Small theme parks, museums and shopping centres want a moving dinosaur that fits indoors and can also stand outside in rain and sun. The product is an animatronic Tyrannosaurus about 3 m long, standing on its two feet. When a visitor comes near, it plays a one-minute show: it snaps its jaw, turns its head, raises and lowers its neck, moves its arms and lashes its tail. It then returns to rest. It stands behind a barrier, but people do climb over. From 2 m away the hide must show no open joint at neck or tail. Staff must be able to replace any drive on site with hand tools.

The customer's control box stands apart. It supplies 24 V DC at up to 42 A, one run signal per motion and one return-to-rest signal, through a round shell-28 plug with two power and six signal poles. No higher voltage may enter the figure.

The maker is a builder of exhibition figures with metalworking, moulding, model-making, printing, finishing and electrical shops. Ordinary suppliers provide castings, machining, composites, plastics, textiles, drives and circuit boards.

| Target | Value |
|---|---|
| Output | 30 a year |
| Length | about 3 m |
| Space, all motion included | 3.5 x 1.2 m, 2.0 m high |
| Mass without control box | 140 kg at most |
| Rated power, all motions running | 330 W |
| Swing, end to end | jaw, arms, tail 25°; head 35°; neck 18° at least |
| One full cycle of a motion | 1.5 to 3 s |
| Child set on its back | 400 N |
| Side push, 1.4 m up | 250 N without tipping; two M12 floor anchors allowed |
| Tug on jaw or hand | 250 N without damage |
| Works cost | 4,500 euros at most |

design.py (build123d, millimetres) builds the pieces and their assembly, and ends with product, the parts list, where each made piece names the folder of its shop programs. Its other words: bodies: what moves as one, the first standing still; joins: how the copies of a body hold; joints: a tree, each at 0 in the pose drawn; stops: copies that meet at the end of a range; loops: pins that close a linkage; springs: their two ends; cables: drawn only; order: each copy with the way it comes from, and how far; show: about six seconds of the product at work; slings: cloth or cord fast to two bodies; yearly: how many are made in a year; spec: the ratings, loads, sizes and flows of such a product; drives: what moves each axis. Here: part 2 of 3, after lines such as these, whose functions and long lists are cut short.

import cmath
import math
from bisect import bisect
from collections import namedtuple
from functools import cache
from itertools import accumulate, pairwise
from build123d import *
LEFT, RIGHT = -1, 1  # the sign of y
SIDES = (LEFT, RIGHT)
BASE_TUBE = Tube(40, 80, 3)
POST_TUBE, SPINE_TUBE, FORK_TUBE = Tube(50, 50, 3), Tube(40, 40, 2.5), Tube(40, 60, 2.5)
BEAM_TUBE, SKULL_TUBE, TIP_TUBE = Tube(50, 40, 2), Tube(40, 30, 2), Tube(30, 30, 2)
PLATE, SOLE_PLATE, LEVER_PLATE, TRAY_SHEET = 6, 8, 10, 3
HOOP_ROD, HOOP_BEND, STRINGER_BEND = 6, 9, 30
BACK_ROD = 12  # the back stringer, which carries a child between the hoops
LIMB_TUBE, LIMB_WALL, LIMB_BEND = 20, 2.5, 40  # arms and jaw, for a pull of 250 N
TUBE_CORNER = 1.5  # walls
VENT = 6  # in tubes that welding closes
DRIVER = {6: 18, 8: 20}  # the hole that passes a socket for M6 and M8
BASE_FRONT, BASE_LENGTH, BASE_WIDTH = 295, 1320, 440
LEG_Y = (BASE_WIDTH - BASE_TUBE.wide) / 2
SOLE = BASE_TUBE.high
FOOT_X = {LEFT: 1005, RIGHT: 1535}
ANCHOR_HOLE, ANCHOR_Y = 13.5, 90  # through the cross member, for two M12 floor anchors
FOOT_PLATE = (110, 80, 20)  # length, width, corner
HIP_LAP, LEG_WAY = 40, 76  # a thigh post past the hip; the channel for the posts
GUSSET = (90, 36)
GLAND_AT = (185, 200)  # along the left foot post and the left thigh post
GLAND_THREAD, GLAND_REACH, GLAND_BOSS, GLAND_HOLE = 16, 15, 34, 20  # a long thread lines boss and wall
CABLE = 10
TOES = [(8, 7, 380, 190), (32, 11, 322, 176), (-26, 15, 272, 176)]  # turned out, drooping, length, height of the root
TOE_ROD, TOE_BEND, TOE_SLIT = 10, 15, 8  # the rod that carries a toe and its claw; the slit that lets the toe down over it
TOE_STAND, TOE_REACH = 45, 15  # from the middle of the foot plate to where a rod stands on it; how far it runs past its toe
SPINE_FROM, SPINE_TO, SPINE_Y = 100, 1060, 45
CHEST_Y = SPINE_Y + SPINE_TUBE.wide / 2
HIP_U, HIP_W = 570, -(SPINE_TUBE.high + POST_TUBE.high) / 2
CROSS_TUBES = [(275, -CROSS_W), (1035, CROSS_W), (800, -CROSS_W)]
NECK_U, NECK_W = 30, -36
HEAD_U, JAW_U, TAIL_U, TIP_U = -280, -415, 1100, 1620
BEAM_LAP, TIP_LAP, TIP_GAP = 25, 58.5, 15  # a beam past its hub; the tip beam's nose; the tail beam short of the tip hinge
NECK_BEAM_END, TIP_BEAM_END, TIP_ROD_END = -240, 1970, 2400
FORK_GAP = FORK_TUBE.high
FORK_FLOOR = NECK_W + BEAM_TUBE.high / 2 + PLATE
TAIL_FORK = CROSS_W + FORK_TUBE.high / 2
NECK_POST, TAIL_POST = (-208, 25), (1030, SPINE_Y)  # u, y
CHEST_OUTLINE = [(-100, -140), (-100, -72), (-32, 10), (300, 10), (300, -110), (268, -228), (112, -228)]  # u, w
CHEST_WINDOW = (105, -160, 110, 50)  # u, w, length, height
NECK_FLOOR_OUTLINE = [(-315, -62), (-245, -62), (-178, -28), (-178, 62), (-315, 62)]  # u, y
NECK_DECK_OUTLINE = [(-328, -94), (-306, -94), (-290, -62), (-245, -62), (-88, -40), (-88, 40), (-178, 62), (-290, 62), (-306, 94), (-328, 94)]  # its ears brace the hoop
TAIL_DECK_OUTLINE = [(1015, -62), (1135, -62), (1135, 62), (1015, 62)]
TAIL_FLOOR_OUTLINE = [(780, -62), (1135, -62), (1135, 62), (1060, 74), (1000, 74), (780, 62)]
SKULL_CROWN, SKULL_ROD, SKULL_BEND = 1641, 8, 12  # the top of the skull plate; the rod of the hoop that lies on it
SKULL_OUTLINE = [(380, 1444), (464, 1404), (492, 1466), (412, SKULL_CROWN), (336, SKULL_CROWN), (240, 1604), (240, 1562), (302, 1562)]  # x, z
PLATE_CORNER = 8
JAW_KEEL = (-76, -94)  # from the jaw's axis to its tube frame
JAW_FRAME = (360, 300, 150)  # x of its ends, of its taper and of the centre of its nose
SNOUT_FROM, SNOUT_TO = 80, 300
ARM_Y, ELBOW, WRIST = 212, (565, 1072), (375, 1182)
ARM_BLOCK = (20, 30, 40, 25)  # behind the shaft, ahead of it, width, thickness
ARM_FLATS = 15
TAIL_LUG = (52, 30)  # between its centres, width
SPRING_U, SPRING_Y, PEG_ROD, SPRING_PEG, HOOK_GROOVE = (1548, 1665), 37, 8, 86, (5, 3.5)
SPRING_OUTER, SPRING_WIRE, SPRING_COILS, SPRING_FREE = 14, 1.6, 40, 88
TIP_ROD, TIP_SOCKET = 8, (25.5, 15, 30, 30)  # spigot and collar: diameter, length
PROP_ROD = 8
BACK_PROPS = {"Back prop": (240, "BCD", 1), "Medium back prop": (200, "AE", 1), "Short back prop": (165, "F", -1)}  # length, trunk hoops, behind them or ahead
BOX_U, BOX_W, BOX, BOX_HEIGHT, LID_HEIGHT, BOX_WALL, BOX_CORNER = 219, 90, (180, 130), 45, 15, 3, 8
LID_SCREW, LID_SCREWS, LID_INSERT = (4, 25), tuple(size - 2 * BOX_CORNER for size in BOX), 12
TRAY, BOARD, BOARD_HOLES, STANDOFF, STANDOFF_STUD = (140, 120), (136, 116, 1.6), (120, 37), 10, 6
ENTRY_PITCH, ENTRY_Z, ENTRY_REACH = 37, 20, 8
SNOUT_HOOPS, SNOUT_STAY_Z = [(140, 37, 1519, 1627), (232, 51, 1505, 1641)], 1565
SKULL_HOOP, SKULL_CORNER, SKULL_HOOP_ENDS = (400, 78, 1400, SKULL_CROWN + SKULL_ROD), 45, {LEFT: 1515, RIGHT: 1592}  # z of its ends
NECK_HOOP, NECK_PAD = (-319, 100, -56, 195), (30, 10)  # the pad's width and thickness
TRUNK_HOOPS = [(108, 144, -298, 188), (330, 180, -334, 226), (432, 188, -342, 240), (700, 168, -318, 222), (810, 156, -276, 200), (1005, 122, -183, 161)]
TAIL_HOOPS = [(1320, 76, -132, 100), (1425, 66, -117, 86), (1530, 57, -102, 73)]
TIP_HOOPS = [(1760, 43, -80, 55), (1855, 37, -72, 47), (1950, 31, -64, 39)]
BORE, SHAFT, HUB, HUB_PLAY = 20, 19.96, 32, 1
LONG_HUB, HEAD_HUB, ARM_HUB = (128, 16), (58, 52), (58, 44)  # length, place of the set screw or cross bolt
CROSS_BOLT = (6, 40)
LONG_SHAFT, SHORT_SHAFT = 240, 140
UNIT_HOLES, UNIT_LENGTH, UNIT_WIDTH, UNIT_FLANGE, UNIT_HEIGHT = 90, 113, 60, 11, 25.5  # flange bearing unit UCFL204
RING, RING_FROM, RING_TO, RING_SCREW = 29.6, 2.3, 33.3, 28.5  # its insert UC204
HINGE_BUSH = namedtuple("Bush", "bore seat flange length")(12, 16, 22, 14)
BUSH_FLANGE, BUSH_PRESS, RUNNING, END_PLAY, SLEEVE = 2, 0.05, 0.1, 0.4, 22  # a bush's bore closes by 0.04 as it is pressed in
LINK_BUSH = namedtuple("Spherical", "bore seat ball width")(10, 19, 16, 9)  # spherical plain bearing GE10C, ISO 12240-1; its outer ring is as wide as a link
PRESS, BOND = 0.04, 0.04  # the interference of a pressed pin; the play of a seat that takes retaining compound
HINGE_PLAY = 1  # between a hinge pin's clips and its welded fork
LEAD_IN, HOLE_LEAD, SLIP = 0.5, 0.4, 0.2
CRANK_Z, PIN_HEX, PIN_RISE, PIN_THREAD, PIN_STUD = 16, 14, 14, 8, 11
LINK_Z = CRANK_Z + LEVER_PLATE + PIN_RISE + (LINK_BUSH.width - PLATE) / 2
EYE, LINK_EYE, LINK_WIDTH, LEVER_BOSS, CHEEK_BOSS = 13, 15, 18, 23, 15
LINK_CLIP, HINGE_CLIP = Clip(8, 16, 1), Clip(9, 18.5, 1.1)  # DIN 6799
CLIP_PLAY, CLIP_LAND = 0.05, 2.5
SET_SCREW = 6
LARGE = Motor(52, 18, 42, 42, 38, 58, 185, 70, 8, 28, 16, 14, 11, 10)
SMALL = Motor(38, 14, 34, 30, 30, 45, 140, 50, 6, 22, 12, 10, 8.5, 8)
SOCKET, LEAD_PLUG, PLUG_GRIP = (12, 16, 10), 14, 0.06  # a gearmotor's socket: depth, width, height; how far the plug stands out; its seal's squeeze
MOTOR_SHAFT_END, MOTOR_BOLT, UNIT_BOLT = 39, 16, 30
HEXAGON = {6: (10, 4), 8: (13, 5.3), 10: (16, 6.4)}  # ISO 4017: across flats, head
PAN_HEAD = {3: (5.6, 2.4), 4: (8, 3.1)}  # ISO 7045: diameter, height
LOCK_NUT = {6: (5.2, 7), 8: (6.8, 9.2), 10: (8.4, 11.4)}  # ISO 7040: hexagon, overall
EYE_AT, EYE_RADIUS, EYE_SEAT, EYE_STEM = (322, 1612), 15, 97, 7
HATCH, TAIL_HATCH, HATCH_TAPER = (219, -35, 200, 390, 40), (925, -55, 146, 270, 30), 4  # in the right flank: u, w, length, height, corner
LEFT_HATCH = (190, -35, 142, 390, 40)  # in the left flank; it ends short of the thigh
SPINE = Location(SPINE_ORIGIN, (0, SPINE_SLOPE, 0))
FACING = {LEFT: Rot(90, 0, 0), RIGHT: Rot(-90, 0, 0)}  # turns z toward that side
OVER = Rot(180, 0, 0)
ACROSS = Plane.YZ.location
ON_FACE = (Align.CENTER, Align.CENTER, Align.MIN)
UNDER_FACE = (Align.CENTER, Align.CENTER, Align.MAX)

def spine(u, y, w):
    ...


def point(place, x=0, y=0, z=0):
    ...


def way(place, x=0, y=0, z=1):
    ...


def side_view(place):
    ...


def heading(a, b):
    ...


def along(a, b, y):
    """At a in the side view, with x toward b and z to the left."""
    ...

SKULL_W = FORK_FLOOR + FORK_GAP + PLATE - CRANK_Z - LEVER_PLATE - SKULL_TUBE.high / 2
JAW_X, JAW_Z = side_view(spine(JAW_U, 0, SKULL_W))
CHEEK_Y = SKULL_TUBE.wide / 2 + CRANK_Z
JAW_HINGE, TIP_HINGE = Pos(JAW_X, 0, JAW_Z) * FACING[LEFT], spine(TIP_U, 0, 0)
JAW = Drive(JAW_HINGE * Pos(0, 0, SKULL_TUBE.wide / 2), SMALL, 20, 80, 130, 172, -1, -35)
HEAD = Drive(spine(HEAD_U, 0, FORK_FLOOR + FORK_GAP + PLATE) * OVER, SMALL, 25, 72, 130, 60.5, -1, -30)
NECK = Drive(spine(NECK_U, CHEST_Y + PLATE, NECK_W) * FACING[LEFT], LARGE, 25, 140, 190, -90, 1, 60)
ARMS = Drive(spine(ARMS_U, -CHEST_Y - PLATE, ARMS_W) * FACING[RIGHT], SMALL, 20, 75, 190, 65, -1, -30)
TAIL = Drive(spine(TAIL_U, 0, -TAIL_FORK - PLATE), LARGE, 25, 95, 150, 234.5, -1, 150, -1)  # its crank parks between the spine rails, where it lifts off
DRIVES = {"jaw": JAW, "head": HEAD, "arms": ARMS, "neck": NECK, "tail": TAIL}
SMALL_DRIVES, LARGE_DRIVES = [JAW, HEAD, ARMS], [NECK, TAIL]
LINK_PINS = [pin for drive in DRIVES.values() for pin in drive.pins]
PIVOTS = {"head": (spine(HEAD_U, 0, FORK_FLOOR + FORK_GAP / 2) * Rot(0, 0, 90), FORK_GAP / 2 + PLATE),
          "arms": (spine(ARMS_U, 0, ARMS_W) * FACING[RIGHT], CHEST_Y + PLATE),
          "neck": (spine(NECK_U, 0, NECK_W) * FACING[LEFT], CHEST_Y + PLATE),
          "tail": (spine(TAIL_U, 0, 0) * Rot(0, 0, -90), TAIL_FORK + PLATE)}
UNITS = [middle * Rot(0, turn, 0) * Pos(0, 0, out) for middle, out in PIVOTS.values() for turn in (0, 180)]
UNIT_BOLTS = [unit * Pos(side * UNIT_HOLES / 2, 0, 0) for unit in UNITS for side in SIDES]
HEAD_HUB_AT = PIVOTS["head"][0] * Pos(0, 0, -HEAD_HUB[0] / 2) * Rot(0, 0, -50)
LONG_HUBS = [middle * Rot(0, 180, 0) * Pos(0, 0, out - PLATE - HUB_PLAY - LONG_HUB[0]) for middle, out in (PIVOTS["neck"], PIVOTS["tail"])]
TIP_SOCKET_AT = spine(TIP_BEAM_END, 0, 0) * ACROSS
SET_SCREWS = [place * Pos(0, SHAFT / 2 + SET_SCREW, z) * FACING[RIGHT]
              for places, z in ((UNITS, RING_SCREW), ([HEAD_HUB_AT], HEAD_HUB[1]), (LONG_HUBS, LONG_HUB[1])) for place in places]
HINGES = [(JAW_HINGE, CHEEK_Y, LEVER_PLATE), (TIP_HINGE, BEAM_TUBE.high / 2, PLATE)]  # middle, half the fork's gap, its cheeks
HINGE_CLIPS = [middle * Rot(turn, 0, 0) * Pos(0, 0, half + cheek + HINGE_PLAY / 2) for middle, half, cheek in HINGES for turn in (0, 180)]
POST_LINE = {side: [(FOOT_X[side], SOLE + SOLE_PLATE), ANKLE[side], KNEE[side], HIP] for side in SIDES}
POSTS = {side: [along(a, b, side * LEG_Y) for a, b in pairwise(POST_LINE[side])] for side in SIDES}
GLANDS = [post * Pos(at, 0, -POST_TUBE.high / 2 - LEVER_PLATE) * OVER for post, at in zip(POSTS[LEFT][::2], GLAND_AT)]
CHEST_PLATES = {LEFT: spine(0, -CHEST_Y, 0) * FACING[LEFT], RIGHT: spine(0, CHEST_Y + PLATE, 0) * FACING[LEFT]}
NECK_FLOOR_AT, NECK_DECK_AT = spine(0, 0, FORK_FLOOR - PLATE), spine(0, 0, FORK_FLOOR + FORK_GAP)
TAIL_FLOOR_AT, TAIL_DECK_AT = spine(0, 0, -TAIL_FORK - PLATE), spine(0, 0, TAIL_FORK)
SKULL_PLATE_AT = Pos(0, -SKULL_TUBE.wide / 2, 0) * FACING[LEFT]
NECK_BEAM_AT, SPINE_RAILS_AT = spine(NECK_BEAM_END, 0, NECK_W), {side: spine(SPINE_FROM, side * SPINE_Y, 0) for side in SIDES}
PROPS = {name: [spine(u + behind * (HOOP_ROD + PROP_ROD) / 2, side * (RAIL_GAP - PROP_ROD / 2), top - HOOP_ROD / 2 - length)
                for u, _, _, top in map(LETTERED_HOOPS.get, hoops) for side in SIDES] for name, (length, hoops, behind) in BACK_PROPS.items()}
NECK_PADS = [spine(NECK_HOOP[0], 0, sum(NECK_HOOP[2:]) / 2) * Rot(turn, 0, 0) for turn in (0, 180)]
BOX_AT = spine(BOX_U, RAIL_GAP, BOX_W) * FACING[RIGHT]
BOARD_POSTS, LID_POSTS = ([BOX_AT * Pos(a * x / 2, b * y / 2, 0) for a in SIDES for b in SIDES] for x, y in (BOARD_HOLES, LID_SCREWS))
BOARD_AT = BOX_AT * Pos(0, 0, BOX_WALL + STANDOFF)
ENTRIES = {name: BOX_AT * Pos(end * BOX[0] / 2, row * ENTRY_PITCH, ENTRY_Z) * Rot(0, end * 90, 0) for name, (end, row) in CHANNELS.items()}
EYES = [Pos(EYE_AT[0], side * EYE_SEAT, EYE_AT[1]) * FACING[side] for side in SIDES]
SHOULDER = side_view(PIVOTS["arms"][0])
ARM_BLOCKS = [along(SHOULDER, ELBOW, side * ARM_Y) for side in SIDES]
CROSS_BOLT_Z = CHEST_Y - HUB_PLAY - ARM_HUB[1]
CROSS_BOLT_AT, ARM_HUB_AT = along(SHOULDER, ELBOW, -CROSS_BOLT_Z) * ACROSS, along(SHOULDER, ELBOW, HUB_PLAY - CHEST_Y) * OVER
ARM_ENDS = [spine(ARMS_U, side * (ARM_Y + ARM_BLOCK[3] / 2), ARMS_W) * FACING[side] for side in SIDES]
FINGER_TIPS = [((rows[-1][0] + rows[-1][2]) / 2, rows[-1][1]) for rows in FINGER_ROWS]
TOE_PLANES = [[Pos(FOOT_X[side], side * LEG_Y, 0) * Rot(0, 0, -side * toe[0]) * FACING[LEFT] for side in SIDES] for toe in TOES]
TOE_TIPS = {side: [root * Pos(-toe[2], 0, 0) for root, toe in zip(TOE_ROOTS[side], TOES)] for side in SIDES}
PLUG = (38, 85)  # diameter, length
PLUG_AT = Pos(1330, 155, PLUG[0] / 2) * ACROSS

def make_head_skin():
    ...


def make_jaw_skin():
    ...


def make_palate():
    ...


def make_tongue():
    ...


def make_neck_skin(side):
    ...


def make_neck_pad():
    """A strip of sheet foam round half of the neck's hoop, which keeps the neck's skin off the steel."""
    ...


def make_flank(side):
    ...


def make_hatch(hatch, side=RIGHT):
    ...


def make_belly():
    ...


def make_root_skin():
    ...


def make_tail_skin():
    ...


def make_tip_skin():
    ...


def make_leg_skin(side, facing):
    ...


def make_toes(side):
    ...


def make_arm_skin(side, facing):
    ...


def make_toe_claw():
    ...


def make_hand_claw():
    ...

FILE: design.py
def make_eye():
    radius = EYE_RADIUS - SLIP
    with BuildPart() as part:
        Cylinder(radius, EYE_STEM, align=ON_FACE)
        with Locations((0, 0, EYE_STEM)):
            Sphere(radius, arc_size1=0, align=ON_FACE)
        with BuildSketch(Plane.XY.offset(EYE_STEM + radius)):  # pupil
            SlotOverall(16, 5, rotation=90)
        extrude(amount=-5, mode=Mode.SUBTRACT)
    return part.part


# ---------------------------------------------------------------- pieces: tubes
# A length of tube along x, with its mitres and holes. A hole: x, the wall's direction, diameter, whether both walls are drilled, and y.
Cut = namedtuple("Cut", "tube length mitres holes", defaults=((0, 0), ()))
Bore = namedtuple("Bore", "x facing d both y", defaults=(True, 0))
UP, DOWN, ASIDE = (0, 0, 1), (0, 0, -1), (0, 1, 0)


def driver_holes(drive, beam):
    """Where a beam lies over a drive's bolts or its crank's nut, a socket passes through it."""
    screws = [(drive.motor, drive.size.thread), *((bolt, drive.size.screw) for bolt in drive.bolts)]
    spots = [((beam.inverse() * place).position, d) for place, d in screws]
    return [Bore(round(p.X), UP, DRIVER[d], y=round(p.Y)) for p, d in spots if abs(p.Y) < SPINE_TUBE.wide / 2]


def post_cut(side, k):
    line = POST_LINE[side]
    angles = [heading(a, b) for a, b in pairwise(line)]
    start = angles[0] - 90 if k == 0 else (angles[k] - angles[k - 1]) / 2
    end = 0 if k == 2 else (angles[k] - angles[k + 1]) / 2
    holes = [Bore(GLAND_AT[k // 2], DOWN, GLAND_HOLE, False)] if side == LEFT and k != 1 else []
    return Cut(POST_TUBE, math.dist(line[k], line[k + 1]) + HIP_LAP * (k == 2), (start, end), holes)


BASE_VENT = [Bore(100, DOWN, VENT, False)]
BASE_RAIL = Cut(BASE_TUBE, BASE_LENGTH - BASE_TUBE.wide, (45, -45), BASE_VENT)
BASE_END = Cut(BASE_TUBE, 2 * LEG_Y, (45, -45))
BASE_CROSS = Cut(BASE_TUBE, 2 * LEG_Y - BASE_TUBE.wide, holes=[Bore(LEG_Y - BASE_TUBE.wide / 2 + side * ANCHOR_Y, UP, ANCHOR_HOLE) for side in SIDES])
HIP_BEAM = Cut(POST_TUBE, 2 * LEG_Y - POST_TUBE.high, holes=BASE_VENT)
SPINE_RAIL = Cut(SPINE_TUBE, SPINE_TO - SPINE_FROM, holes=driver_holes(TAIL, SPINE_RAILS_AT[RIGHT]))
CROSS_TUBE = Cut(FORK_TUBE, 2 * CHEST_Y)
FORK_POST = Cut(SPINE_TUBE, FORK_GAP)
NECK_BEAM = Cut(SPINE_TUBE, NECK_U + BEAM_LAP - NECK_BEAM_END, holes=[Bore(NECK_U - NECK_BEAM_END, ASIDE, HUB + SLIP), *driver_holes(HEAD, NECK_BEAM_AT)])
SKULL_BEAM = Cut(SKULL_TUBE, HEAD_U - JAW_U + 2 * BEAM_LAP, holes=[Bore(BEAM_LAP, ASIDE, SLEEVE + SLIP), Bore(BEAM_LAP + HEAD_U - JAW_U, UP, HUB + SLIP)])
SNOUT_BEAM = Cut(SKULL_TUBE, SNOUT_TO - SNOUT_FROM)
TAIL_BEAM = Cut(BEAM_TUBE, TIP_U - TIP_GAP - TAIL_U + BEAM_LAP,
                holes=[Bore(BEAM_LAP, UP, HUB + SLIP), Bore(SPRING_U[0] - TAIL_U + BEAM_LAP, ASIDE, PEG_ROD + SLIP)])
TIP_BEAM = Cut(TIP_TUBE, TIP_BEAM_END - TIP_U + TIP_LAP,
               holes=[Bore(TIP_LAP, UP, SLEEVE + SLIP), Bore(SPRING_U[1] - TIP_U + TIP_LAP, ASIDE, PEG_ROD + SLIP)])


def make_tube(cut):
    wide, high, wall = cut.tube
    with BuildPart() as part:
        with BuildSketch(Plane.YZ.offset(-wide)):
            RectangleRounded(wide, high, TUBE_CORNER * wall)
            RectangleRounded(wide - 2 * wall, high - 2 * wall, (TUBE_CORNER - 1) * wall, mode=Mode.SUBTRACT)
        extrude(amount=cut.length + 2 * wide)
        for x, mitre, keep in zip((0, cut.length), cut.mitres, (Keep.TOP, Keep.BOTTOM)):
            split(bisect_by=Plane((x, 0, 0), z_dir=(1, -math.tan(math.radians(mitre)), 0)), keep=keep)
        for x, facing, d, both, y in cut.holes:
            with BuildSketch(Plane((x, y, 0), z_dir=facing)):
                Circle(d / 2)
            extrude(amount=high, both=both, mode=Mode.SUBTRACT)
    return part.part


# ---------------------------------------------------------------- pieces: plates
def frame_plate(outline, place):
    """A plate of the skeleton, with the holes of every bearing unit and motor that sits on it."""
    def spots(places):
        local = [(place.inverse() * p).position for p in places]
        return [(p.X, p.Y) for p in local if -0.1 < p.Z < PLATE + 0.1 and min(outline)[0] < p.X < max(outline)[0]]

    holes = [(spots(UNITS), BORE + 4), (spots(UNIT_BOLTS), 11), (spots([JAW.base]), SLEEVE + 2 * SLIP)]
    for drive in DRIVES.values():
        holes += [(spots([drive.motor]), drive.size.nose + 0.5), (spots(drive.bolts), {6: 6.6, 8: 9}[drive.size.screw])]
    with BuildPart() as part:
        with BuildSketch() as shape:
            Polygon(*outline, align=None)
            fillet(shape.vertices(), PLATE_CORNER)
            for centres, d in holes:
                for centre in centres:
                    with Locations(centre):
                        Circle(d / 2, mode=Mode.SUBTRACT)
        extrude(amount=PLATE, dir=UP)
    return part.part


def make_chest_plate(side):
    """A round opening lets a socket through to the bolts and the crank of the motor on the other plate."""
    opposite = {LEFT: NECK, RIGHT: ARMS}[side]
    shaft = (CHEST_PLATES[side].inverse() * opposite.motor).position
    with BuildPart() as part:
        add(frame_plate(CHEST_OUTLINE, CHEST_PLATES[side]))
        with BuildSketch():
            with Locations(CHEST_WINDOW[:2]):
                RectangleRounded(*CHEST_WINDOW[2:], 2 * PLATE_CORNER)
            with Locations((shaft.X, shaft.Y)):
                Circle((opposite.size.pitch_circle + DRIVER[opposite.size.screw]) / 2)
        extrude(amount=PLATE, mode=Mode.SUBTRACT)
    return part.part


def make_neck_floor():
    return frame_plate(NECK_FLOOR_OUTLINE, NECK_FLOOR_AT)


def make_neck_deck():
    return frame_plate(NECK_DECK_OUTLINE, NECK_DECK_AT)


def make_tail_floor():
    return frame_plate(TAIL_FLOOR_OUTLINE, TAIL_FLOOR_AT)


def make_tail_deck():
    return frame_plate(TAIL_DECK_OUTLINE, TAIL_DECK_AT)


def make_skull_plate():
    return frame_plate(SKULL_OUTLINE, SKULL_PLATE_AT)


def make_foot_plate():
    with BuildPart() as part:
        with BuildSketch():
            RectangleRounded(*FOOT_PLATE)
        extrude(amount=SOLE_PLATE)
    return part.part


def make_gland_boss():
    """Tapped M16 x 1.5."""
    with BuildPart() as part:
        Cylinder(GLAND_BOSS / 2, LEVER_PLATE, align=ON_FACE)
        Hole(GLAND_THREAD / 2)
    return part.part


def make_gusset():
    long, high = GUSSET
    with BuildPart() as part:
        with BuildSketch():
            Polygon((PLATE, 0), (long, 0), (long, PLATE), (PLATE, high), (0, high), (0, PLATE), align=None)
        extrude(amount=PLATE)
    return part.part


def mouths(part, d, z):
    """The rims of a plate's reamed holes on one face."""
    return [e for e in part.edges().filter_by(GeomType.CIRCLE) if math.isclose(e.radius, d / 2) and abs(e.arc_center.Z - z) < 0.01]


def make_tail_lug():
    with BuildPart() as part:
        with BuildSketch():
            with Locations((-TAIL_LUG[0] / 2, 0)):
                SlotCenterToCenter(*TAIL_LUG)
            Circle(HINGE_BUSH.bore / 2, mode=Mode.SUBTRACT)
        extrude(amount=PLATE)
        chamfer(mouths(part, HINGE_BUSH.bore, PLATE), HOLE_LEAD)
    return part.part


def taper(length, boss, eye):
    """The outline of a lever along x: two rounds and their tangents."""
    sin = (boss - eye) / length
    cos = math.sqrt(1 - sin ** 2)
    with BuildSketch() as shape:
        with BuildLine():
            ThreePointArc((boss * sin, boss * cos), (-boss, 0), (boss * sin, -boss * cos))
            ThreePointArc((length + eye * sin, -eye * cos), (length + eye, 0), (length + eye * sin, eye * cos))
            for side in SIDES:
                Line((boss * sin, side * boss * cos), (length + eye * sin, side * eye * cos))
        make_face()
    return shape.sketch


def flatted(d, flats):
    with BuildSketch() as shape:
        Circle(d / 2)
        Rectangle(flats, 2 * d, mode=Mode.INTERSECT)
    return shape.sketch


def make_lever(drive):
    with BuildPart() as part:
        with BuildSketch():
            add(taper(drive.arm, LEVER_BOSS, EYE))
            Circle((HUB + SLIP) / 2, mode=Mode.SUBTRACT)
            with Locations((drive.arm, 0)):
                Circle(PIN_THREAD / 2, mode=Mode.SUBTRACT)
        extrude(amount=LEVER_PLATE, dir=UP)
    return part.part


def make_crank(drive):
    """It sits on the two flats of the gearmotor's shaft, which are so turned that the motor parks in the rest pose."""
    with BuildPart() as part:
        with BuildSketch():
            add(taper(drive.throw, drive.size.seat / 2 + 9, EYE - 1))
            add(flatted(drive.size.seat + SLIP, drive.size.flats + SLIP), rotation=drive.park, mode=Mode.SUBTRACT)
            with Locations((drive.throw, 0)):
                Circle(PIN_THREAD / 2, mode=Mode.SUBTRACT)
        extrude(amount=LEVER_PLATE, dir=UP)
    return part.part


def make_link(drive):
    with BuildPart() as part:
        with BuildSketch():
            Rectangle(drive.length, LINK_WIDTH, align=(Align.MIN, Align.CENTER))
            with Locations((0, 0), (drive.length, 0)):
                Circle(LINK_EYE)
                Circle(LINK_BUSH.seat / 2, mode=Mode.SUBTRACT)
        extrude(amount=PLATE)
        chamfer(mouths(part, LINK_BUSH.seat, 0), HOLE_LEAD)
    return part.part


def make_jaw_cheek():
    """One arm is the jaw's lever, the other carries its tube frame."""
    keel = (JAW.lever.inverse() * JAW_HINGE * Pos(*JAW_KEEL)).position
    with BuildPart() as part:
        with BuildSketch():
            add(taper(JAW.arm, CHEEK_BOSS, EYE - 1))
            add(taper(math.hypot(*JAW_KEEL), CHEEK_BOSS, EYE - 1), rotation=heading((0, 0), (keel.X, keel.Y)))
            Circle(HINGE_BUSH.bore / 2, mode=Mode.SUBTRACT)
            with Locations((JAW.arm, 0)):
                Circle(PIN_THREAD / 2, mode=Mode.SUBTRACT)
        extrude(amount=LEVER_PLATE, dir=UP)
        chamfer(mouths(part, HINGE_BUSH.bore, LEVER_PLATE), HOLE_LEAD)
    return part.part


def make_arm_block():
    """It sits on the arm shaft's two flats."""
    behind, ahead, width, thickness = ARM_BLOCK
    with BuildPart() as part:
        with Locations(((ahead - behind) / 2, 0, 0)):
            Box(behind + ahead, width, thickness)
        Box(ARM_FLATS + SLIP / 2, BORE + SLIP / 2, thickness, mode=Mode.SUBTRACT)
    return part.part


def make_board_tray():
    with BuildPart() as part:
        with BuildSketch():
            with Locations((0, BOX_W - TRAY[1] / 2)):  # down to the middle of the spine rail
                RectangleRounded(*TRAY, PLATE_CORNER)
            with GridLocations(*BOARD_HOLES, 2, 2):
                Circle(1.5, mode=Mode.SUBTRACT)
        extrude(amount=TRAY_SHEET)
    return part.part


def make_fuse_board():
    with BuildPart() as part:
        with BuildSketch():
            Rectangle(*BOARD[:2])
            with GridLocations(*BOARD_HOLES, 2, 2):
                Circle(1.6, mode=Mode.SUBTRACT)
        extrude(amount=BOARD[2])
    return part.part


# ---------------------------------------------------------------- pieces: rods
# A rod or round tube bent in the x-y plane. A move is a straight length, or a bend as angle (to the left) and radius.
Rod = namedtuple("Rod", "d start heading moves wall", defaults=(0,))


def hoop_rod(row, stay):
    """One rod runs across as a stay at that height, and then once round."""
    _, half, bottom, top = row
    radius = half - HOOP_ROD / 2
    low, high, start = bottom + half, top - half, HOOP_ROD + SLIP - radius
    return Rod(HOOP_ROD, (start, stay), 0, [radius - HOOP_BEND - start, (90, HOOP_BEND), high - stay - HOOP_BEND, (180, radius),
                                            high - low, (180, radius), stay - low - HOOP_ROD / 2])


def rod_through(d, corners, bend, wall=0):
    angles = [heading(a, b) for a, b in pairwise(corners)]
    turns = [0, *((b - a + 180) % 360 - 180 for a, b in pairwise(angles)), 0]
    moves = []
    for (a, b), ends in zip(pairwise(corners), pairwise(turns)):
        moves += [math.dist(a, b) - sum(bend * math.tan(math.radians(abs(turn) / 2)) for turn in ends), (ends[1], bend)]
    return Rod(d, corners[0], angles[0], moves[:-1], wall)


def stringer_rod(hoops, top, d=HOOP_ROD):
    """It runs inside a row of hoops, along their tops or their bottoms."""
    inward = -1 if top else 1
    rim = [(row[0], row[3 if top else 2] + inward * HOOP_ROD / 2) for row in hoops]
    slopes, corners = [math.radians(heading(a, b)) for a, b in pairwise(rim)], []
    for (u, w), (before, after) in zip(rim, pairwise([slopes[0], *slopes, slopes[-1]])):
        off = inward * ((HOOP_ROD + d) / 2 + STRINGER_BEND - STRINGER_BEND / math.cos((after - before) / 2))
        corners.append((u - off * math.sin((before + after) / 2), w + off * math.cos((before + after) / 2)))
    for end, inner in ((0, 1), (-1, -2)):
        lap = 2 * HOOP_ROD / math.dist(corners[end], corners[inner])
        corners[end] = tuple(p + (p - q) * lap for p, q in zip(corners[end], corners[inner]))
    return rod_through(d, corners, STRINGER_BEND)


def jaw_rod():
    end, waist, nose = JAW_FRAME
    half = CHEEK_Y + LEVER_PLATE + LIMB_TUBE / 2
    lean = math.degrees(math.atan2(half - LIMB_BEND, waist - nose))
    side = [end - waist, (lean, LIMB_BEND), math.hypot(waist - nose, half - LIMB_BEND)]
    return Rod(LIMB_TUBE, (end, half), 180, [*side, (180 - 2 * lean, LIMB_BEND), *side[::-1]], LIMB_WALL)


def skull_rod():
    """It holds the head's skin off the jaw's crank: from the skull plate out to the left, and over the crown. The motor goes in under its right end."""
    side, crown, start = SKULL_HOOP[1] - SKULL_ROD / 2, SKULL_CROWN + SKULL_ROD / 2, SKULL_TUBE.wide / 2 + PLATE
    radius, (left, right) = SKULL_CORNER - SKULL_ROD / 2, SKULL_HOOP_ENDS.values()
    return Rod(SKULL_ROD, (-start, left), 180, [side - start - SKULL_BEND, (-90, SKULL_BEND), crown - radius - left - SKULL_BEND, (-90, radius),
                                                2 * (side - radius), (-90, radius), crown - radius - right])


def toe_rod(toe):
    """From the foot plate up to a toe's axis, and along that into the claw."""
    _, droop, length, z = toe
    slope, reach = math.radians(droop), length + TOE_REACH
    return rod_through(TOE_ROD, [(-TOE_STAND, SOLE + SOLE_PLATE), (-TOE_STAND, z - TOE_STAND * math.tan(slope)),
                                 (-reach * math.cos(slope), z - reach * math.sin(slope))], TOE_BEND)


JAW_ROD, SKULL_HOOP_ROD = jaw_rod(), skull_rod()
TOE_RODS = [toe_rod(toe) for toe in TOES]
ARM_ROD = rod_through(LIMB_TUBE, [side_view(ARM_BLOCKS[0] * Pos(ARM_BLOCK[1], 0, 0)), ELBOW, WRIST], LIMB_BEND, LIMB_WALL)
BACK_STRINGER, BELLY_STRINGER = stringer_rod(TRUNK_HOOPS, True, BACK_ROD), stringer_rod(TRUNK_HOOPS, False)
TAIL_STRINGER = stringer_rod(TAIL_HOOPS[::2], False)
SNOUT_HOOP_RODS = [hoop_rod(row, SNOUT_STAY_Z) for row in SNOUT_HOOPS]
NECK_HOOP_ROD = hoop_rod(NECK_HOOP, FORK_FLOOR + FORK_GAP + PLATE + HOOP_ROD / 2)
TRUNK_HOOP_RODS = [hoop_rod(row, (SPINE_TUBE.high + HOOP_ROD) / 2) for row in TRUNK_HOOPS]
TAIL_HOOP_RODS = [hoop_rod(row, -(BEAM_TUBE.high + HOOP_ROD) / 2) for row in TAIL_HOOPS]
TIP_HOOP_RODS = [hoop_rod(row, -(TIP_TUBE.high + HOOP_ROD) / 2) for row in TIP_HOOPS]


def make_rod(rod):
    here, ahead = Vector(rod.start), Vector(1, 0).rotate(Axis.Z, rod.heading)
    with BuildPart() as part:
        with BuildSketch(Plane(here, x_dir=UP, z_dir=ahead)):
            Circle(rod.d / 2)
            if rod.wall:
                Circle(rod.d / 2 - rod.wall, mode=Mode.SUBTRACT)
        with BuildLine() as path:
            for move in rod.moves:
                leg = JernArc(here, ahead, move[1], move[0]) if isinstance(move, tuple) else Line(here, here + ahead * move)
                here, ahead = leg @ 1, leg % 1
        sweep(path=path.wire())
    return part.part


def make_back_prop(name):
    """Two stand on the spine rails under the crown of each trunk hoop."""
    with BuildPart() as part:
        Cylinder(PROP_ROD / 2, BACK_PROPS[name][0], align=ON_FACE)
    return part.part


def make_spring_peg():
    with BuildPart() as part:
        Cylinder(PEG_ROD / 2, SPRING_PEG)
        with Locations([(0, 0, side * SPRING_Y) for side in SIDES]):  # grooves for the springs' hooks
            Cylinder(PEG_ROD, HOOK_GROOVE[1], mode=Mode.SUBTRACT)
            Cylinder(HOOK_GROOVE[0] / 2, HOOK_GROOVE[1])
    return part.part


def make_tail_spring():
    with BuildPart() as part:
        with BuildSketch():
            Circle(SPRING_OUTER / 2)
            Circle(SPRING_OUTER / 2 - SPRING_WIRE, mode=Mode.SUBTRACT)
        extrude(amount=SPRING_U[1] - SPRING_U[0] - PEG_ROD)
    return part.part


# ---------------------------------------------------------------- pieces: turned
def make_shaft(length):
    """20 h9, for UC204 inserts."""
    with BuildPart() as part:
        Cylinder(SHAFT / 2, length)
        chamfer(part.edges().filter_by(GeomType.CIRCLE), 2 * LEAD_IN)
    return part.part


ARM_SHAFT = 2 * ARM_Y + ARM_BLOCK[3] - 2 * LEAD_IN
ARM_SHOULDER, ARM_TAP, ARM_DRILL = ARM_Y - ARM_BLOCK[3] / 2, 18, 24


def make_arm_shaft():
    with BuildPart() as part:
        add(make_shaft(ARM_SHAFT))
        with Locations(Pos(0, 0, CROSS_BOLT_Z) * ACROSS):
            Hole((CROSS_BOLT[0] + SLIP / 2) / 2)
        for end in (Plane.XY, -Plane.XY):
            with BuildSketch(end.offset(ARM_SHOULDER)):
                Rectangle(HUB, HUB)
                Rectangle(ARM_FLATS, HUB, mode=Mode.SUBTRACT)
            extrude(amount=ARM_BLOCK[3], mode=Mode.SUBTRACT)
            with Locations(end.offset(ARM_SHAFT / 2)):
                Cylinder(4, ARM_TAP, align=UNDER_FACE, mode=Mode.SUBTRACT)
                Cylinder(3.4, ARM_DRILL, align=UNDER_FACE, mode=Mode.SUBTRACT)
    return part.part


def make_sleeve(length, outside=SLEEVE, bore=HINGE_BUSH.seat):
    with BuildPart() as part:
        Cylinder(outside / 2, length, align=ON_FACE)
        Hole(bore / 2)
        chamfer(part.edges().filter_by(GeomType.CIRCLE), LEAD_IN)
    return part.part


JAW_SLEEVE, TIP_SLEEVE = (2 * (half - END_PLAY - BUSH_FLANGE) for _, half, _ in HINGES)


def make_hub(size):
    with BuildPart() as part:
        add(make_sleeve(size[0], HUB, BORE))
        with Locations(Pos(0, 0, size[1]) * FACING[RIGHT]):
            Cylinder(SET_SCREW / 2, HUB, align=ON_FACE, mode=Mode.SUBTRACT)
    return part.part


def make_arm_hub():
    with BuildPart() as part:
        add(make_sleeve(ARM_HUB[0], HUB, BORE))
        with Locations(Pos(0, 0, ARM_HUB[1]) * ACROSS):
            Hole((CROSS_BOLT[0] + SLIP / 2) / 2)
    return part.part


def turned(outline):
    """Revolves an outline of radius, z about z."""
    with BuildPart() as part:
        with BuildSketch(Plane.XZ):
            Polygon(*outline, align=None)
        revolve(axis=Axis.Z)
    return part.part


def journal(d, clip, root, groove):
    """A pin's outline from its root to its end, with the groove for an E-clip."""
    radius, land = d / 2, groove + clip.thick + CLIP_PLAY
    end = land + CLIP_LAND
    return [(radius, root), (radius, groove), (clip.groove / 2, groove), (clip.groove / 2, land), (radius, land), (radius, end - LEAD_IN), (radius - LEAD_IN, end), (0, end)]


PIN_FOOT = CRANK_Z + LEVER_PLATE
LINK_GROOVE = PIN_FOOT + PIN_RISE + LINK_BUSH.width + SLIP
PIN_RELIEF = (6.4, 2)  # diameter, width


def make_link_pin():
    tip, relief = PIN_FOOT - PIN_STUD, PIN_FOOT - PIN_RELIEF[1]
    with BuildPart() as part:
        with BuildSketch(Plane.XY.offset(PIN_FOOT)):
            RegularPolygon(PIN_HEX / 2, 6, major_radius=False)
        extrude(amount=PIN_RISE)
        add(turned([(0, tip), (PIN_THREAD / 2 - 1, tip), (PIN_THREAD / 2, tip + 1), (PIN_THREAD / 2, relief), (PIN_RELIEF[0] / 2, relief),
                    (PIN_RELIEF[0] / 2, PIN_FOOT), *journal(LINK_BUSH.bore - BOND, LINK_CLIP, PIN_FOOT + PIN_RISE, LINK_GROOVE)]))
    return part.part


def make_hinge_pin(fork):
    """Its upper end is pressed into the fork's eye, so that it turns only in the bushes."""
    _, half, cheek = fork
    groove = half + cheek + HINGE_PLAY / 2
    shank = [(radius, -z) for radius, z in journal(HINGE_BUSH.bore - RUNNING, HINGE_CLIP, -half, groove)]
    return turned([*shank[::-1], *journal(HINGE_BUSH.bore + PRESS, HINGE_CLIP, half, groove)])


def make_tip_socket():
    spigot, reach, collar, length = TIP_SOCKET
    bore = (TIP_ROD + SLIP) / 2
    return turned([(bore, -reach), (spigot / 2 - 1, -reach), (spigot / 2, 1 - reach), (spigot / 2, 0), (collar / 2, 0), (collar / 2, length), (bore, length)])


# ---------------------------------------------------------------- pieces: bought
def make_lead_plug(under=0):
    depth, width, height = SOCKET
    with BuildPart() as part:
        with BuildSketch(Plane.YZ) as nose:
            Rectangle(width - under, height - under)
            chamfer(nose.vertices().group_by(Axis.Y)[-1], 2)  # key
        extrude(amount=-depth)
        with BuildSketch(Plane.YZ):
            RectangleRounded(width + 2, height + 2, 2)
        extrude(amount=LEAD_PLUG)
    return part.part


def make_motor_case(size):
    """A wiper-type worm gearmotor: wheel case with three bosses and a nose, worm tube, can and plug socket."""
    middle = -size.boss - size.case / 2 - 1
    with BuildPart() as part:
        with Locations((0, 0, -size.boss)):
            Cylinder(size.wheel, size.case, align=UNDER_FACE)
        fillet(part.edges().filter_by(GeomType.CIRCLE), 4)
        with Locations((0, 0, -size.boss - size.case)):  # cover of the parking switch
            Cone(size.wheel / 2, size.wheel - 8, 6, align=UNDER_FACE)
        with Locations((0, 0, PLATE)):
            Cylinder(size.nose / 2, size.boss + PLATE, align=UNDER_FACE)
        with BuildSketch(Plane.YZ.offset(-size.wheel + 6)), Locations((size.worm, middle)):
            Circle(size.case / 2 - 4)
        extrude(amount=size.wheel + size.can_from)
        with BuildSketch(Plane.YZ.offset(size.can_from)), Locations((size.worm, middle)):
            Circle(size.can)
        extrude(amount=size.can_to - size.can_from)
        fillet(part.faces().sort_by(Axis.X)[-1].edges(), 10)
        with Locations((size.wheel - 3, -size.wheel / 2, middle + 1)):
            Box(2 * SOCKET[0] + 6, SOCKET[1] + 4, SOCKET[2] + 4)
        with Locations((size.wheel + SOCKET[0], -size.wheel / 2, middle + 1)):
            add(make_lead_plug(PLUG_GRIP), mode=Mode.SUBTRACT)
        with PolarLocations(size.pitch_circle / 2, 3, 60):
            Cylinder(size.screw + 1.5, size.boss, align=UNDER_FACE)
            Cylinder(size.screw / 2, size.boss, align=UNDER_FACE, mode=Mode.SUBTRACT)
        with Locations((0, 0, -size.case)):
            Cylinder((size.shaft + RUNNING) / 2, size.case + PLATE, align=ON_FACE, mode=Mode.SUBTRACT)
    return part.part


def make_motor_shaft(size):
    with BuildPart() as part:
        with Locations((0, 0, CRANK_Z)):
            Cylinder(size.shaft / 2, CRANK_Z + size.case - SLIP, align=UNDER_FACE)
            Cylinder(size.thread / 2, MOTOR_SHAFT_END - CRANK_Z, align=ON_FACE)
        with BuildSketch(Plane.XY.offset(CRANK_Z)):
            add(flatted(size.seat, size.flats))
        extrude(amount=LEVER_PLATE - 1)
    return part.part


def make_bearing_housing():
    with BuildPart() as part:
        with BuildSketch():
            for turn in (0, 180):
                add(taper(UNIT_HOLES / 2, UNIT_WIDTH / 2, (UNIT_LENGTH - UNIT_HOLES) / 2), rotation=turn)
        extrude(amount=UNIT_FLANGE, dir=UP)
        Cylinder(UNIT_WIDTH / 2 - 1, UNIT_HEIGHT, align=ON_FACE)
        fillet(part.edges().sort_by(Axis.Z)[-1], 3)
        Hole((RING + RUNNING) / 2)
        with Locations((0, 0, 0), (0, 0, UNIT_HEIGHT)):  # down to the seals
            Cylinder(20.5, 6, mode=Mode.SUBTRACT)
        with GridLocations(UNIT_HOLES, 0, 2, 1):
            Hole(6)
    return part.part


def make_bearing_ring():
    """It has two set screws, 120 degrees apart; one is drawn"""
    with BuildPart() as part:
        with Locations((0, 0, RING_FROM)):
            add(make_sleeve(RING_TO - RING_FROM, RING, BORE))
        with Locations(Pos(0, 0, RING_SCREW) * FACING[RIGHT]):
            Cylinder(SET_SCREW / 2, RING, align=ON_FACE, mode=Mode.SUBTRACT)
    return part.part


def make_hinge_bush():
    bore, seat, flange, length = HINGE_BUSH.bore / 2, (HINGE_BUSH.seat + BUSH_PRESS) / 2, HINGE_BUSH.flange / 2, HINGE_BUSH.length
    return turned([(bore + LEAD_IN, -BUSH_FLANGE), (flange, -BUSH_FLANGE), (flange, 0), (seat, 0), (seat, length - LEAD_IN),
                   (seat - LEAD_IN, length), (bore, length), (bore, LEAD_IN - BUSH_FLANGE)])


def make_link_bush():
    """The outer ring of a link's bearing; it tilts on its ball, so that the welded frames needn't be true."""
    with BuildPart() as part:
        Cylinder((LINK_BUSH.seat - BOND) / 2, PLATE)
        chamfer(part.edges().filter_by(GeomType.CIRCLE), LEAD_IN)
        Sphere((LINK_BUSH.ball + RUNNING) / 2, mode=Mode.SUBTRACT)
    return part.part


def make_link_ball():
    with BuildPart() as part:
        Sphere(LINK_BUSH.ball / 2)
        Cylinder(LINK_BUSH.ball, LINK_BUSH.width, mode=Mode.INTERSECT)
        Hole(LINK_BUSH.bore / 2)
    return part.part


def hexagon(flats, height):
    with BuildPart() as part:
        with BuildSketch():
            RegularPolygon(flats / 2, 6, major_radius=False)
        extrude(amount=height)
    return part.part


def make_bolt(d, length):
    with BuildPart() as part:
        Cylinder(d / 2, length, align=UNDER_FACE)
        chamfer(part.edges().sort_by(Axis.Z)[0], 0.6)
        add(hexagon(*HEXAGON[d]))
    return part.part

def make_lock_nut(d):
    with BuildPart() as part:
        add(hexagon(HEXAGON[d][0], LOCK_NUT[d][0]))
        Cylinder(HEXAGON[d][0] / 2 - 0.8, LOCK_NUT[d][1], align=ON_FACE)
        Hole(d / 2)
    return part.part


def make_set_screw():
    with BuildPart() as part:
        Cylinder(SET_SCREW / 2, SET_SCREW, align=UNDER_FACE)
        chamfer(part.edges().sort_by(Axis.Z)[0], 0.6)
        with Locations(OVER):
            add(hexagon(3, 3), mode=Mode.SUBTRACT)
    return part.part


def make_washer():
    return turned([(4.2, 0), (12, 0), (12, 2), (4.2, 2)])


def make_clip(size):
    with BuildPart() as part:
        with BuildSketch():
            Circle(size.outside / 2)
            Circle(size.groove / 2, mode=Mode.SUBTRACT)
            Rectangle(size.outside, 0.85 * size.groove, align=(Align.MIN, Align.CENTER), mode=Mode.SUBTRACT)
        extrude(amount=size.thick)
    return part.part


def make_tip_rod():
    with BuildPart() as part:
        with Locations((0, 0, -TIP_SOCKET[1])):
            Cylinder(TIP_ROD / 2, TIP_ROD_END - TIP_BEAM_END + TIP_SOCKET[1], align=ON_FACE)
    return part.part


def make_gland(reach):
    with BuildPart() as part:
        add(turned([(0, -reach), (GLAND_THREAD / 2, -reach), (GLAND_THREAD / 2, 5.5), (10.6, 5.5), (10.6, 19), (7.6, 25), (0, 25)]))
        add(hexagon(19, 3.5))
        Hole(CABLE / 2)
    return part.part


def make_plug():
    radius, length = PLUG[0] / 2, PLUG[1]
    with BuildPart() as part:
        add(turned([(0, 0), (8, 0), (11, 20), (15, 24), (15, length - 24), (radius, length - 22), (radius, length), (14, length), (14, length - 12), (0, length - 12)]))
        with BuildSketch(Plane.XY.offset(length - 12)):
            with GridLocations(12, 0, 2, 1):  # supply
                Circle(1.75)
            with GridLocations(5, 15, 3, 2):  # signals
                Circle(0.75)
            with Locations((13.5, 0)):  # key
                Rectangle(3, 3)
        extrude(amount=9)
    return part.part


def box_half(height):
    """An open shell with a post in each corner."""
    with BuildPart() as part:
        with BuildSketch():
            RectangleRounded(*BOX, BOX_CORNER)
        extrude(amount=height)
        with BuildSketch(Plane.XY.offset(BOX_WALL)):
            Rectangle(*(size - 2 * BOX_WALL for size in BOX))
            with GridLocations(*LID_SCREWS, 2, 2):
                Circle(BOX_CORNER, mode=Mode.SUBTRACT)
        extrude(amount=height, mode=Mode.SUBTRACT)
    return part.part


def make_board_box():
    with BuildPart() as part:
        add(box_half(BOX_HEIGHT))
        with Locations((0, 0, BOX_HEIGHT)), GridLocations(*LID_SCREWS, 2, 2):
            Hole(LID_SCREW[0] / 2, LID_INSERT)
        with GridLocations(*BOARD_HOLES, 2, 2):
            Hole(1.7)
        with Locations([BOX_AT.inverse() * entry for entry in ENTRIES.values()]):
            Hole(GLAND_THREAD / 2, BOX_WALL)
    return part.part


def make_box_lid():
    """Its gasket lies in a groove of the rim"""
    with BuildPart() as part:
        add(box_half(LID_HEIGHT))
        with GridLocations(*LID_SCREWS, 2, 2):
            Hole(2.25)
    return part.part


def make_standoff():
    with BuildPart() as part:
        add(hexagon(5.5, STANDOFF))
        Cylinder(1.5, STANDOFF_STUD, align=UNDER_FACE)
        with Locations((0, 0, STANDOFF)):
            Hole(1.5, 7)
    return part.part


def make_pan_screw(d, length):
    head, high = PAN_HEAD[d]
    return turned([(0, -length), (d / 2, -length), (d / 2, 0), (head / 2, 0), (head / 2, high / 2), (d / 2, high), (0, high)])


if __name__ == "__main__":
    base_rail, base_end, spine_rail, cross_tube, fork_post = map(make_tube, (BASE_RAIL, BASE_END, SPINE_RAIL, CROSS_TUBE, FORK_POST))
    base_middle = Pos(BASE_FRONT + BASE_LENGTH / 2, 0, SOLE / 2)
    housing, ring, set_screw, unit_bolt, link_pin = make_bearing_housing(), make_bearing_ring(), make_set_screw(), make_bolt(10, UNIT_BOLT), make_link_pin()
    small_motor, large_motor, toe_claw, hand_claw = make_motor_case(SMALL), make_motor_case(LARGE), make_toe_claw(), make_hand_claw()
    assembly = Compound(children=[
        *[base_middle * Rot(0, 0, turn) * Pos(-BASE_RAIL.length / 2, -LEG_Y, 0) * base_rail for turn in (0, 180)],  # Base rail
        *[base_middle * Rot(0, 0, turn) * Pos(-LEG_Y, -BASE_RAIL.length / 2, 0) * base_end for turn in (-90, 90)],  # Base end
        Location((FOOT_X[LEFT], -BASE_CROSS.length / 2, SOLE / 2), 90) * make_tube(BASE_CROSS),  # Base cross member-1
        *[Pos(FOOT_X[side], side * LEG_Y, SOLE) * make_foot_plate() for side in SIDES],  # Foot plate
        POSTS[LEFT][0] * make_tube(post_cut(LEFT, 0)),  # Left foot post-1
        POSTS[LEFT][1] * make_tube(post_cut(LEFT, 1)),  # Left shin post-1
        POSTS[LEFT][2] * make_tube(post_cut(LEFT, 2)),  # Left thigh post-1
        POSTS[RIGHT][0] * make_tube(post_cut(RIGHT, 0)),  # Right foot post-1
        POSTS[RIGHT][1] * make_tube(post_cut(RIGHT, 1)),  # Right shin post-1
        POSTS[RIGHT][2] * make_tube(post_cut(RIGHT, 2)),  # Right thigh post-1
        *[place * make_rod(TOE_RODS[0]) for place in TOE_PLANES[0]],  # Toe rod A
        *[place * make_rod(TOE_RODS[1]) for place in TOE_PLANES[1]],  # Toe rod B
        *[place * make_rod(TOE_RODS[2]) for place in TOE_PLANES[2]],  # Toe rod C
        *[place * Pos(0, 0, -LEVER_PLATE) * make_gland_boss() for place in GLANDS],  # Gland boss
        spine(HIP_U, -HIP_BEAM.length / 2, HIP_W) * Rot(0, 0, 90) * make_tube(HIP_BEAM),  # Hip beam-1
        *[place * spine_rail for place in SPINE_RAILS_AT.values()],  # Spine rail
        *[spine(HIP_U, side * CHEST_Y, -SPINE_TUBE.high / 2) * Rot(0, 0, side * 90) * FACING[LEFT] * Pos(0, 0, -PLATE / 2) * make_gusset() for side in SIDES],  # Hip gusset
        *[spine(u, -CHEST_Y, w) * Rot(0, 0, 90) * cross_tube for u, w in CROSS_TUBES],  # Cross tube
        *[spine(*at, w) * Rot(0, -90, 0) * fork_post for at, w in ((NECK_POST, FORK_FLOOR), (TAIL_POST, -TAIL_FORK))],  # Fork post
        CHEST_PLATES[LEFT] * make_chest_plate(LEFT),  # Left chest plate-1
        CHEST_PLATES[RIGHT] * make_chest_plate(RIGHT),  # Right chest plate-1
        TAIL_FLOOR_AT * make_tail_floor(),  # Lower pelvis plate-1
        TAIL_DECK_AT * make_tail_deck(),  # Upper pelvis plate-1
        BOX_AT * Pos(0, 0, -TRAY_SHEET) * make_board_tray(),  # Board tray-1
        spine(TRUNK_HOOPS[0][0], 0, 0) * ACROSS * make_rod(TRUNK_HOOP_RODS[0]),  # Trunk hoop A-1
        spine(TRUNK_HOOPS[1][0], 0, 0) * ACROSS * make_rod(TRUNK_HOOP_RODS[1]),  # Trunk hoop B-1
        spine(TRUNK_HOOPS[2][0], 0, 0) * ACROSS * make_rod(TRUNK_HOOP_RODS[2]),  # Trunk hoop C-1
        spine(TRUNK_HOOPS[3][0], 0, 0) * ACROSS * make_rod(TRUNK_HOOP_RODS[3]),  # Trunk hoop D-1
        spine(TRUNK_HOOPS[4][0], 0, 0) * ACROSS * make_rod(TRUNK_HOOP_RODS[4]),  # Trunk hoop E-1
        spine(TRUNK_HOOPS[5][0], 0, 0) * ACROSS * make_rod(TRUNK_HOOP_RODS[5]),  # Trunk hoop F-1
        SPINE * FACING[LEFT] * make_rod(BACK_STRINGER),  # Back stringer-1
        SPINE * FACING[LEFT] * make_rod(BELLY_STRINGER),  # Belly stringer-1
        *[place * make_back_prop("Back prop") for place in PROPS["Back prop"]],  # Back prop
        *[place * make_back_prop("Medium back prop") for place in PROPS["Medium back prop"]],  # Medium back prop
        *[place * make_back_prop("Short back prop") for place in PROPS["Short back prop"]],  # Short back prop

        NECK_BEAM_AT * make_tube(NECK_BEAM),  # Neck beam-1
        NECK_FLOOR_AT * make_neck_floor(),  # Lower neck plate-1
        NECK_DECK_AT * make_neck_deck(),  # Upper neck plate-1
        spine(NECK_HOOP[0], 0, 0) * ACROSS * make_rod(NECK_HOOP_ROD),  # Neck hoop-1
        spine(JAW_U - BEAM_LAP, 0, SKULL_W) * make_tube(SKULL_BEAM),  # Skull beam-1
        SKULL_PLATE_AT * make_skull_plate(),  # Skull plate-1
        Pos(SKULL_HOOP[0], 0, 0) * ACROSS * make_rod(SKULL_HOOP_ROD),  # Skull hoop-1
        Pos(SNOUT_HOOPS[0][0], 0, 0) * ACROSS * make_rod(SNOUT_HOOP_RODS[0]),  # Snout hoop A-1
        Pos(SNOUT_HOOPS[1][0], 0, 0) * ACROSS * make_rod(SNOUT_HOOP_RODS[1]),  # Snout hoop B-1
        Pos(SNOUT_FROM, 0, SNOUT_STAY_Z + (HOOP_ROD + SKULL_TUBE.high) / 2) * make_tube(SNOUT_BEAM),  # Snout beam-1
        JAW_HINGE * Pos(0, 0, -JAW_SLEEVE / 2) * make_sleeve(JAW_SLEEVE),  # Jaw sleeve-1
        *[JAW.lever * Pos(0, 0, z) * make_jaw_cheek() for z in (0, -2 * CHEEK_Y - LEVER_PLATE)],  # Jaw cheek
        Pos(0, 0, JAW_Z + JAW_KEEL[1]) * make_rod(JAW_ROD),  # Jaw frame-1
        *[place * make_arm_block() for place in ARM_BLOCKS],  # Arm block
        *[Pos(0, side * ARM_Y, 0) * FACING[LEFT] * make_rod(ARM_ROD) for side in SIDES],  # Arm tube
        spine(TAIL_U - BEAM_LAP, 0, 0) * make_tube(TAIL_BEAM),  # Tail beam-1
        *[TIP_HINGE * Rot(turn, 0, 0) * Pos(0, 0, BEAM_TUBE.high / 2) * make_tail_lug() for turn in (0, 180)],  # Tail lug
        spine(TAIL_HOOPS[0][0], 0, 0) * ACROSS * make_rod(TAIL_HOOP_RODS[0]),  # Tail hoop A-1
        spine(TAIL_HOOPS[1][0], 0, 0) * ACROSS * make_rod(TAIL_HOOP_RODS[1]),  # Tail hoop B-1
        spine(TAIL_HOOPS[2][0], 0, 0) * ACROSS * make_rod(TAIL_HOOP_RODS[2]),  # Tail hoop C-1
        SPINE * FACING[LEFT] * make_rod(TAIL_STRINGER),  # Tail stringer-1
        spine(TIP_U - TIP_LAP, 0, 0) * make_tube(TIP_BEAM),  # Tip beam-1
        TIP_HINGE * Pos(0, 0, -TIP_SLEEVE / 2) * make_sleeve(TIP_SLEEVE),  # Tip sleeve-1
        spine(TIP_HOOPS[0][0], 0, 0) * ACROSS * make_rod(TIP_HOOP_RODS[0]),  # Tip hoop A-1
        spine(TIP_HOOPS[1][0], 0, 0) * ACROSS * make_rod(TIP_HOOP_RODS[1]),  # Tip hoop B-1
        spine(TIP_HOOPS[2][0], 0, 0) * ACROSS * make_rod(TIP_HOOP_RODS[2]),  # Tip hoop C-1
        TIP_SOCKET_AT * make_tip_socket(),  # Tip socket-1
        TIP_SOCKET_AT * make_tip_rod(),  # Tip rod-1
        *[spine(u, 0, 0) * FACING[LEFT] * make_spring_peg() for u in SPRING_U],  # Spring peg
        *[spine(SPRING_U[0] + PEG_ROD / 2, side * SPRING_Y, 0) * ACROSS * make_tail_spring() for side in SIDES],  # Tail spring

        *[place * housing for place in UNITS],  # Bearing housing
        *[place * ring for place in UNITS],  # Bearing inner ring
        *[place * Pos(0, 0, -PLATE) * OVER * unit_bolt for place in UNIT_BOLTS],  # Bearing bolt
        *[place * Pos(0, 0, UNIT_FLANGE) * make_lock_nut(10) for place in UNIT_BOLTS],  # Bearing nut
        *[place * set_screw for place in SET_SCREWS],  # Set screw
        HEAD_HUB_AT * make_hub(HEAD_HUB),  # Head hub-1
        ARM_HUB_AT * make_arm_hub(),  # Arm hub-1
        CROSS_BOLT_AT * Pos(0, 0, HUB / 2) * make_bolt(*CROSS_BOLT),  # Cross bolt-1
        CROSS_BOLT_AT * OVER * Pos(0, 0, HUB / 2) * make_lock_nut(CROSS_BOLT[0]),  # Lock nut M6-1
        *[place * make_hub(LONG_HUB) for place in LONG_HUBS],  # Long hub
        PIVOTS["head"][0] * make_shaft(SHORT_SHAFT),  # Head shaft-1
        along(SHOULDER, ELBOW, 0) * make_arm_shaft(),  # Arm shaft-1
        *[PIVOTS[name][0] * make_shaft(LONG_SHAFT) for name in ("neck", "tail")],  # Main shaft
        *[place * make_washer() for place in ARM_ENDS],  # Arm washer
        *[place * Pos(0, 0, 2) * make_bolt(8, MOTOR_BOLT) for place in ARM_ENDS],  # Arm bolt
        *[middle * Rot(turn, 0, 0) * Pos(0, 0, END_PLAY + BUSH_FLANGE - half) * make_hinge_bush() for middle, half, _ in HINGES for turn in (180, 0)],  # Hinge bush
        JAW_HINGE * make_hinge_pin(HINGES[0]),  # Jaw pin-1
        TIP_HINGE * make_hinge_pin(HINGES[1]),  # Tail pin-1
        *[place * make_clip(HINGE_CLIP) for place in HINGE_CLIPS],  # Hinge clip

        *[drive.motor * small_motor for drive in SMALL_DRIVES],  # Small gearmotor
        *[drive.motor * large_motor for drive in LARGE_DRIVES],  # Large gearmotor
        *[drive.motor * make_motor_shaft(SMALL) for drive in SMALL_DRIVES],  # Small gearmotor shaft
        *[drive.motor * make_motor_shaft(LARGE) for drive in LARGE_DRIVES],  # Large gearmotor shaft
        *[place * make_bolt(SMALL.screw, MOTOR_BOLT) for drive in SMALL_DRIVES for place in drive.bolts],  # Bolt M6
        *[place * make_bolt(LARGE.screw, MOTOR_BOLT + 4) for drive in LARGE_DRIVES for place in drive.bolts],  # Bolt M8
        JAW.crank * make_crank(JAW),  # Short crank-1
        HEAD.crank * make_crank(HEAD),  # Head crank-1
        ARMS.crank * make_crank(ARMS),  # Arm crank-1
        NECK.crank * make_crank(NECK),  # Neck crank-1
        TAIL.crank * make_crank(TAIL),  # Tail crank-1
        *[drive.crank * Pos(0, 0, LEVER_PLATE) * make_lock_nut(SMALL.thread) for drive in SMALL_DRIVES],  # Lock nut M8
        *[drive.crank * Pos(0, 0, LEVER_PLATE) * make_lock_nut(LARGE.thread) for drive in LARGE_DRIVES],  # Lock nut M10
        HEAD.lever * make_lever(HEAD),  # Head lever-1
        ARMS.lever * make_lever(ARMS),  # Arm lever-1
        NECK.lever * make_lever(NECK),  # Neck lever-1
        TAIL.lever * make_lever(TAIL),  # Tail lever-1
        *[drive.link * make_link(JAW) for drive in (JAW, HEAD)],  # Short link
        *[drive.link * make_link(NECK) for drive in (ARMS, NECK)],  # Long link
        TAIL.link * make_link(TAIL),  # Tail link-1
        *[place * link_pin for place in LINK_PINS],  # Link pin
        *[place * Pos(0, 0, LINK_Z + PLATE / 2) * make_link_bush() for place in LINK_PINS],  # Link bush
        *[place * Pos(0, 0, LINK_Z + PLATE / 2) * make_link_ball() for place in LINK_PINS],  # Link ball
        *[place * Pos(0, 0, LINK_GROOVE) * make_clip(LINK_CLIP) for place in LINK_PINS],  # Link clip

        BOX_AT * make_board_box(),  # Board box-1
        *[place * Pos(0, 0, BOX_WALL) * make_standoff() for place in BOARD_POSTS],  # Standoff
        BOARD_AT * make_fuse_board(),  # Fuse board-1
        *[place * Pos(0, 0, BOX_WALL + STANDOFF + BOARD[2]) * make_pan_screw(3, 6) for place in BOARD_POSTS],  # Board screw
        BOX_AT * Pos(0, 0, BOX_HEIGHT + LID_HEIGHT) * OVER * make_box_lid(),  # Box lid-1
        *[place * Pos(0, 0, BOX_HEIGHT + LID_HEIGHT) * make_pan_screw(*LID_SCREW) for place in LID_POSTS],  # Lid screw
        *[place * make_gland(ENTRY_REACH) for place in ENTRIES.values()],  # Box gland
        *[place * make_gland(GLAND_REACH) for place in GLANDS],  # Cable gland
        *[drive.socket * make_lead_plug() for drive in DRIVES.values()],  # Lead plug
        PLUG_AT * make_plug(),  # Plug-1

        make_head_skin(),  # Head skin-1
        make_jaw_skin(),  # Jaw skin-1
        make_palate(),  # Palate-1
        make_tongue(),  # Tongue-1
        *[place * make_eye() for place in EYES],  # Eye
        *[place * make_neck_pad() for place in NECK_PADS],  # Neck pad
        make_neck_skin(LEFT),  # Left neck skin-1
        make_neck_skin(RIGHT),  # Right neck skin-1
        make_flank(LEFT),  # Left flank-1
        make_flank(RIGHT),  # Right flank-1
        make_hatch(HATCH),  # Hatch-1
        make_hatch(TAIL_HATCH),  # Tail hatch-1
        make_hatch(LEFT_HATCH, LEFT),  # Left hatch-1
        SPINE * make_belly(),  # Belly-1
        SPINE * make_root_skin(),  # Tail root skin-1
        SPINE * make_tail_skin(),  # Tail skin-1
        SPINE * make_tip_skin(),  # Tail tip skin-1
        make_leg_skin(LEFT, LEFT),  # Left leg outer skin-1
        make_leg_skin(LEFT, RIGHT),  # Left leg inner skin-1
        make_leg_skin(RIGHT, RIGHT),  # Right leg outer skin-1
        make_leg_skin(RIGHT, LEFT),  # Right leg inner skin-1
        make_toes(LEFT),  # Left toes-1
        make_toes(RIGHT),  # Right toes-1
        make_arm_skin(LEFT, LEFT),  # Left arm outer skin-1
        make_arm_skin(LEFT, RIGHT),  # Left arm inner skin-1
        make_arm_skin(RIGHT, RIGHT),  # Right arm outer skin-1
        make_arm_skin(RIGHT, LEFT),  # Right arm inner skin-1
        *[place * toe_claw for side in SIDES for place in TOE_TIPS[side]],  # Toe claw
        *[Pos(x, side * ARM_Y, z) * hand_claw for side in SIDES for x, z in FINGER_TIPS],  # Hand claw
    ])


# ---------------------------------------------------------------- the product
def copies(name, first, last):
    return [f"{name}-{k}" for k in range(first, last + 1)]


def lettered(name, count, copy=1):
    return [f"{name} {letter}-{copy}" for letter in "ABCDEF"[:count]]


def made(material, finish, *names, **more):
    return {name: {"folder": name.lower().replace(" ", "_"), "material": material, "finish": finish, **more} for name in (n.removesuffix("-1") for n in names)}


def thread(d, start, end, male=False):
    return {"male": male, "d": d, "pitch": {3: 0.5, 4: 0.7, 6: 1, 8: 1.25, 10: 1.5, 16: 1.5}[d], "from": list(start), "to": list(end)}


def put(names, source=None, travel=60):
    step = {"put": [names] if isinstance(names, str) else names}
    return {**step, "from": source, "travel": travel} if source else step


def weave(names, *moves):
    """A way in between the hoops, as moves along the spine's axes from the place outward."""
    return {**put(names), "path": [way(SPINE, *move) for move in moves]}


def gearmotor(name, size, rating, grams):
    bosses = [Rot(0, 0, a) * Pos(size.pitch_circle / 2, 0, 0) for a in (60, 180, 300)]
    return {name: {"bought": rating, "finish": "dark grey paint", "grams": grams[0], "threads": [thread(size.screw, point(p), point(p, z=-size.boss)) for p in bosses]},
            f"{name} shaft": {"bought": rating, "finish": "steel", "grams": grams[1],
                              "threads": [thread(size.thread, (0, 0, MOTOR_SHAFT_END), (0, 0, PIN_FOOT - 1), True)]}}


HIDE, PRIMER, ZINC, STEEL = "#b9834e rubber", "#6e3328 paint", "zinc steel", "mild steel S235"
NAME = {LEFT: "Left", RIGHT: "Right"}
TOP, FORE, OUT = [0, 0, 1], [-1, 0, 0], {side: [0, side, 0] for side in SIDES}
BACK, UNDER, HEADWARD, TAILWARD = way(SPINE), way(SPINE, z=-1), way(SPINE, -1, 0, 0), way(SPINE, 1, 0, 0)
